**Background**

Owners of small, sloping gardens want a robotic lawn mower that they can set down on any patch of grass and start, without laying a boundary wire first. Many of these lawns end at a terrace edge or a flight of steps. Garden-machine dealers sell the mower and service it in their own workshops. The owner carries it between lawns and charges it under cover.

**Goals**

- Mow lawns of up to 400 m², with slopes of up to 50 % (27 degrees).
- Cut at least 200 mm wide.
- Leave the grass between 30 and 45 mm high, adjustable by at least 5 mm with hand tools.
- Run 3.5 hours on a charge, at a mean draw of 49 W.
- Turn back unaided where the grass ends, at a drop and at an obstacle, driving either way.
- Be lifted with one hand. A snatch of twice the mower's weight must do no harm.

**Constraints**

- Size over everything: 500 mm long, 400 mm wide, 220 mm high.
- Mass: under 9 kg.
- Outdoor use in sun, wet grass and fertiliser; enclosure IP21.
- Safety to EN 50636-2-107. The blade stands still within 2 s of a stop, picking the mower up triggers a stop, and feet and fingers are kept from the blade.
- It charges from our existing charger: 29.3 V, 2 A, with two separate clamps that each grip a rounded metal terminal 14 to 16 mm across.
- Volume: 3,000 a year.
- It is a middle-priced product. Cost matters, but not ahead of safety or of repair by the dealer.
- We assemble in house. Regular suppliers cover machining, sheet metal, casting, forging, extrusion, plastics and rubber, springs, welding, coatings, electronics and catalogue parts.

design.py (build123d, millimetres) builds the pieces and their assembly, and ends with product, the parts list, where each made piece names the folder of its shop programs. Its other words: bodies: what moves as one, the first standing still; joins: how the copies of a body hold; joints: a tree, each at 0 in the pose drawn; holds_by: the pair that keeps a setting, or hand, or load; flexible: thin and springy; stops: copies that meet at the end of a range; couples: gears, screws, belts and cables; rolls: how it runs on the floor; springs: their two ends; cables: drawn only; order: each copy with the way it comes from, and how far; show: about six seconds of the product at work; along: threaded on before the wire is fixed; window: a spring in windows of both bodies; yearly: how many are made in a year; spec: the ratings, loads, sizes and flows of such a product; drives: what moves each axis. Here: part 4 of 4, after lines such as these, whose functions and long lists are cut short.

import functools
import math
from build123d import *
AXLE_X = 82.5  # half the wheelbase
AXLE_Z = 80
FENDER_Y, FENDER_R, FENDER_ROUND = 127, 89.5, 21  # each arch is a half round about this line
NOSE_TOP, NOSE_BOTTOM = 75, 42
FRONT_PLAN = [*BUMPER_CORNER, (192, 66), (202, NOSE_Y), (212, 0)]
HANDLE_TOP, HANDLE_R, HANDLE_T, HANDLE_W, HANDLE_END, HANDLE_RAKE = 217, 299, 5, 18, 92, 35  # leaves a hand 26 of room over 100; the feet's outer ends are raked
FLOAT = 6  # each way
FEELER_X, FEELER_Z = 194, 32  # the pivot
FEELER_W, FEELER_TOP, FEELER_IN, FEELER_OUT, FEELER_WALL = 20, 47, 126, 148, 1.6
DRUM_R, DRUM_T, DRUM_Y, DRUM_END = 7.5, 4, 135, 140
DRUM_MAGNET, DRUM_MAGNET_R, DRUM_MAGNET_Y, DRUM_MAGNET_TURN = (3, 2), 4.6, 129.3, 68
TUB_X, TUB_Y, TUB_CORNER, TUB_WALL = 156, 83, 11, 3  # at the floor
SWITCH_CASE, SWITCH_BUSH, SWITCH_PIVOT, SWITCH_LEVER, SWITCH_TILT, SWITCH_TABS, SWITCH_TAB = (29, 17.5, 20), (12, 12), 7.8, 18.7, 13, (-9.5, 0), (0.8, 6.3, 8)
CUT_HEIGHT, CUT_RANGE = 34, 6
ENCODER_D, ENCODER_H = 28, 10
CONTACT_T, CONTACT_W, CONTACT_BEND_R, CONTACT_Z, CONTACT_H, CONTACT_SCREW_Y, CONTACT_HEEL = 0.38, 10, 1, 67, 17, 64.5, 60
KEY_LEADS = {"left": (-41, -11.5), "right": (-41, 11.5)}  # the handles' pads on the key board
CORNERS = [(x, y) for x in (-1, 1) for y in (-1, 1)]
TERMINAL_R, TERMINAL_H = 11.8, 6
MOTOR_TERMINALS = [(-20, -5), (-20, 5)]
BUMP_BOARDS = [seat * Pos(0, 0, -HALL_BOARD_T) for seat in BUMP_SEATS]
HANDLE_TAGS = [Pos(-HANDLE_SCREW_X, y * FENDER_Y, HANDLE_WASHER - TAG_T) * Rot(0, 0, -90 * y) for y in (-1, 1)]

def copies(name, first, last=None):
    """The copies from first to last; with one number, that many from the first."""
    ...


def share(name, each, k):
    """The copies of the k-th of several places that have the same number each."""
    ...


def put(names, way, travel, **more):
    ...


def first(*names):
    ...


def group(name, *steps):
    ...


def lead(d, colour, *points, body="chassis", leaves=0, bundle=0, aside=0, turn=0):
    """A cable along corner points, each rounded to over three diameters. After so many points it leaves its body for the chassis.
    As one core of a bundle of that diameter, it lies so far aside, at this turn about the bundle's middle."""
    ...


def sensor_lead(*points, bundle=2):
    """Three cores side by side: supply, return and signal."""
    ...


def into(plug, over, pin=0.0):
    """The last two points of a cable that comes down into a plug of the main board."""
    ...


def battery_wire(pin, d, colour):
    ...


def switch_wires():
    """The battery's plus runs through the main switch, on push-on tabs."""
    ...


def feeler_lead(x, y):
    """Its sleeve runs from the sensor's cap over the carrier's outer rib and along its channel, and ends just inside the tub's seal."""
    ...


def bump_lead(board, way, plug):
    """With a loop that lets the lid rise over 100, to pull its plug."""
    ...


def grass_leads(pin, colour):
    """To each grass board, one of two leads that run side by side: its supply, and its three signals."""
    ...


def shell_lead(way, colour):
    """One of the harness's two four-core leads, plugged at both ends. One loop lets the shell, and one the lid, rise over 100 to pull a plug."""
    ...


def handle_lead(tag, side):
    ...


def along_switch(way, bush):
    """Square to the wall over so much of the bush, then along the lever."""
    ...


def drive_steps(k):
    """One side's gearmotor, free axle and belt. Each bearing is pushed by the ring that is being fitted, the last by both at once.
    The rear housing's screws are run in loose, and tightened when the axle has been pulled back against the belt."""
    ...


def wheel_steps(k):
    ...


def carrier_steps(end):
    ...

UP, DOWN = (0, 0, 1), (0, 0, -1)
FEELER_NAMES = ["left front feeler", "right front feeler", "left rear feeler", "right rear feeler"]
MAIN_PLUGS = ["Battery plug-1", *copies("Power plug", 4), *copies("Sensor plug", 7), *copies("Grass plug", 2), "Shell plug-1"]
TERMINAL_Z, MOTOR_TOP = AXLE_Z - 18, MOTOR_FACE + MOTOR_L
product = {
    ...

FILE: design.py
    # Rails. Battery 25.9 V (29.4 V full), by a red and a black 1.3 mm2 wire and the thermistor's core. The red one runs through the main switch, which
    #   isolates the pack for work on the blade and for storage, to a 10 A fuse. It is charged at 29.3 V, 2 A from the left (plus) and right (minus) knob,
    #   through the rear axles, their contacts, a MOSFET by which the controller spares a frozen or hot pack, and a diode, which keeps the knobs dead;
    #   a resistor drains its leakage. Drive rail: the battery behind the 16 A relay K1, 10 A peak; with K1 open, a 30 V suppressor takes what the wheels generate until K2 drops.
    #   Logic: 3.3 V, 0.1 A from a step-down module behind a 1 A fuse, for the boards and the encoder.
    # Stop. A flip-flop must be set for the relays K1 and K2 and the blade's MOSFET to come on, and only the start key sets it. The stop key, a broken stop core, a pulled
    #   shell plug, a charger on the knobs and 8 A in the blade's shunt each clear it, without the controller.
    # Parking brake: K2 has two 5 A changeover contacts, and its coil lies beside K1's and takes half a watt. At rest it parts each wheel motor from its bridge and shorts it.
    # Wheel motors: a DRV8870 bridge each, limited to 2 A, on a red and a black wire. The controller reads each bridge's shunt, and backs off when a wheel
    #   stalls or digs: so it also finds a wall that meets a feeler or the mower's side, and not the bumper.
    # Blade motor: a low-side MOSFET with a shunt, held to 6 A, on a red and a black wire; its encoder goes to an input. K1's back contact puts 0.47 ohms straight
    #   across it: 16 A at first, and blade and rotor (0.00088 kg m2) stand within 1.8 s. The blade has no other brake, and there is no fan.
    # Inputs of the controller: six grass oscillators, each board on a supply lead and a signal lead; four feeler and two bump Hall switches on three cores each;
    #   both keys, both handles and the lamp with its buzzer on the shell's two four-core leads. The tilt sensor is on the main board; with the feelers, it also
    #   tells a lift. Each tuft passes plumb when the mower reverses, so a feeler whose switch then stays on is stuck, and the mower stops.
    "cables": [
        *switch_wires(), battery_wire(0, 2.2, "black"), battery_wire(1, 1.2, "white"),
        lead(1.8, "red", (AXLE_X - 3.5, -61, CONTACT_Z + CONTACT_T), (AXLE_X - 3.5, -61, 84), (20, -61, 84), (-36, -27, 104), (-36, -27, 128), *into("charge", 128, -0.5)),
        lead(1.8, "black", (AXLE_X - 3.5, 61, CONTACT_Z + CONTACT_T), (AXLE_X - 3.5, 61, 84), (36, 61, 84), (36, -31, 84), (-16, -31, 100), (-30, -23, 128), *into("charge", 128, 0.5)),
        lead(1.5, "red", (-AXLE_X - TERMINAL_R, 0, AXLE_Z - 1.6), (-AXLE_X - TERMINAL_R, 0, TERMINAL_Z), (-56, 0, TERMINAL_Z), (-40, -16, 80), (-40, -16, 127), *into("left motor", 127, -0.5)),
        lead(1.5, "black", (-AXLE_X + TERMINAL_R, 0, AXLE_Z), (-56, 0, AXLE_Z), (-40, -12, 94), (-40, -12, 127), *into("left motor", 127, 0.5)),
        lead(1.5, "red", (-AXLE_X + 1.6, 0, AXLE_Z - TERMINAL_R), (-58, 0, AXLE_Z - TERMINAL_R), (-40, 10, 84), (-40, 10, 127), *into("right motor", 127, 0.5)),
        lead(1.5, "black", (-AXLE_X + 1.6, 0, AXLE_Z + TERMINAL_R), (-56, 0, AXLE_Z + TERMINAL_R), (-40, 6, 96), (-40, 6, 127), *into("right motor", 127, -0.5)),
        *(lead(1.8, colour, (x - 2, y, MOTOR_TOP + 4.5), (-29.6, y, MOTOR_TOP + 4.5), (-29.6, y, 130), *into("blade motor", 130, pin))
          for (x, y), colour, pin in zip(MOTOR_TERMINALS, ("red", "black"), (-0.5, 0.5))),
        *sensor_lead((0, ENCODER_D / 2, MOTOR_TOP + 5), (0, 29.8, MOTOR_TOP + 5), (0, 29.8, 126), (-24, 29.8, 126), *into("encoder", 126)),
        *(cable for pin, colour in ((-1, "grey"), (1, "black")) for cable in grass_leads(pin, colour)),
        *(core for x, y in CORNERS for core in feeler_lead(x, y)),
        *bump_lead(BUMP_BOARDS[0], -1, "left bump"), *bump_lead(BUMP_BOARDS[1], 1, "right bump"),
        shell_lead(-1, "grey"), shell_lead(1, "black"),
        *(handle_lead(tag, side) for tag, side in zip(HANDLE_TAGS, KEY_LEADS)),
    ],
    "order": [
        first("Tub-1"),
        put(copies("Probe seal", 6), DOWN, 10), put(copies("Grass probe", 6), DOWN, 15),
        *(step for k in (1, 2) for step in (group(f"grass board {k}", first(f"Grass board-{k}"), put(f"Grass plug-{k + 2}", UP, 10)), put(f"@grass board {k}", UP, 60))),
        put(copies("Probe screw", 6), UP, 12),
        {"put": ["Main switch-1", "Switch lever-1"], "path": along_switch(-1, SWITCH_BUSH[1])}, {"put": ["Switch nut-1"], "path": along_switch(1, SWITCH_BUSH[1] - TUB_WALL)},
        put(copies("Charge contact", 2), UP, 55), put(copies("Contact screw", 2), UP, 14),
        *drive_steps(1), *drive_steps(2),
        put("Motor gasket-1", UP, 60),
        group("spindle", first("Blade motor-1", "Blade encoder-1", "Blade shaft-1"), put("Motor support-1", DOWN, 30), put(copies("Motor screw", 4), DOWN, 14)),
        put("@spindle", UP, 80), put(copies("Support washer", 4), DOWN, 6), put(copies("Support screw", 4), DOWN, 20), put(copies("Support nut", 4), UP, 10),
        *carrier_steps(1), put("Guard comb-1", DOWN, 30), put(share("Comb screw", 4, 1), DOWN, 20),
        *carrier_steps(2), put("Guard comb-2", DOWN, 30), put(share("Comb screw", 4, 2), DOWN, 20), put(copies("Lead seal", 4), UP, 12),
        group("main board", first("Main board-1"), put(MAIN_PLUGS, UP, 10)),
        put("@main board", UP, 50), put(copies("Board screw", 4), UP, 16),
        put("Battery pad-1", UP, 60), put("Battery-1", UP, 90), put(copies("Battery clamp", 2), UP, 50), put(copies("Clamp screw", 4), UP, 16),
        put("Lid gasket-1", UP, 50),
        group("lid", first("Lid-1"), put("Harness seal-1", DOWN, 12), put(copies("Hall board", 5, 6), DOWN, 25), put(copies("Hall screw", 4), DOWN, 10)),
        put("@lid", UP, 50), put(copies("Lid washer", 6), UP, 6), put(copies("Lid screw", 6), UP, 16),
        put(copies("Float spring", 4), UP, 14), put(copies("Spring bracket", 4), UP, 12), put(copies("Bracket keeper", 4), DOWN, 15), put(copies("Keeper screw", 8), DOWN, 10),
        *wheel_steps(1), *wheel_steps(2),
        *(group(f"handle {k}", first(f"Handle-{k}"), put(f"Grip-{k}", DOWN, 45)) for k in (1, 2)),
        group("key board", first("Key board-1"), put("Shell plug-2", DOWN, 10)),
        group("shell", first("Shell-1"), put(copies("Insert", 17, 20), DOWN, 10), put(copies("Bump magnet", 2), DOWN, 8),
              put("@handle 1", UP, 20), put("@handle 2", UP, 20), put(copies("Handle washer", 4), DOWN, 10), put(copies("Solder tag", 2), DOWN, 10), put(copies("Handle screw", 4), DOWN, 12),
              put("Key mat-1", DOWN, 20), put("Light pipe-1", UP, 12), put("@key board", DOWN, 15), put(copies("Key screw", 2), DOWN, 12),
              put(["Front bumper-1", "Rear bumper-1"], DOWN, 40), put(copies("Bumper screw", 8), DOWN, 16)),
        put("@shell", UP, 130), put(copies("Bracket screw", 4), DOWN, 15),
        put("Blade hub-1", DOWN, 20), put("Height screw-1", (1, 1, 0), 15), put("Height screw-2", (-1, -1, 0), 15), put("Spindle washer-1", DOWN, 10), put("Spindle screw-1", DOWN, 14),
        put("Blade-1", DOWN, 45), put(copies("Blade screw", 4), DOWN, 12),
    ],
    "show": [
        {"move": {"cutting height": CUT_RANGE}, "seconds": 0.4},
        {"move": {"main switch": 2 * SWITCH_TILT}, "seconds": 0.2},
        {"move": {"blade": 1260, **{name: DRUM_MAGNET_TURN for name in FEELER_NAMES}, "roll": 420}, "seconds": 1.8, "steady": True},
        {"move": {"blade": 1540, "shell float": FLOAT, "roll": 420 + FLOAT}, "seconds": 0.4},
        {"move": {"blade": 2590, "shell float": 0, **{name: -DRUM_MAGNET_TURN for name in FEELER_NAMES}, "roll": 60}, "seconds": 1.5, "steady": True},
        {"move": {"blade": 3780, **{name: DRUM_MAGNET_TURN for name in FEELER_NAMES}, "roll": 480}, "seconds": 1.7, "steady": True},
    ],
    "spec": {
        "size": [409, 335, 217], "grams": 8050, "volts": 25.9, "watts": 49.5, "ip": 21, "run_hours": 3.5,
        "loads": [  # snatched up by one handle with twice its weight; driven into a post with its nose, or with a feeler
            {"on": "Handle-1", "newtons": 158, "way": [0, 0, 1], "at": [0, -FENDER_Y, HANDLE_TOP - HANDLE_T]},
            {"on": "Front bumper-1", "newtons": 80, "way": [1, 0, 0], "at": [-FRONT_PLAN[-1][0] - 3, 0, (NOSE_TOP + NOSE_BOTTOM) / 2]},
            {"on": "Feeler housing-3", "newtons": 60, "way": [-1, 0, 0], "at": [FEELER_X + FEELER_W / 2, -DRUM_Y, FEELER_Z]}]},
}
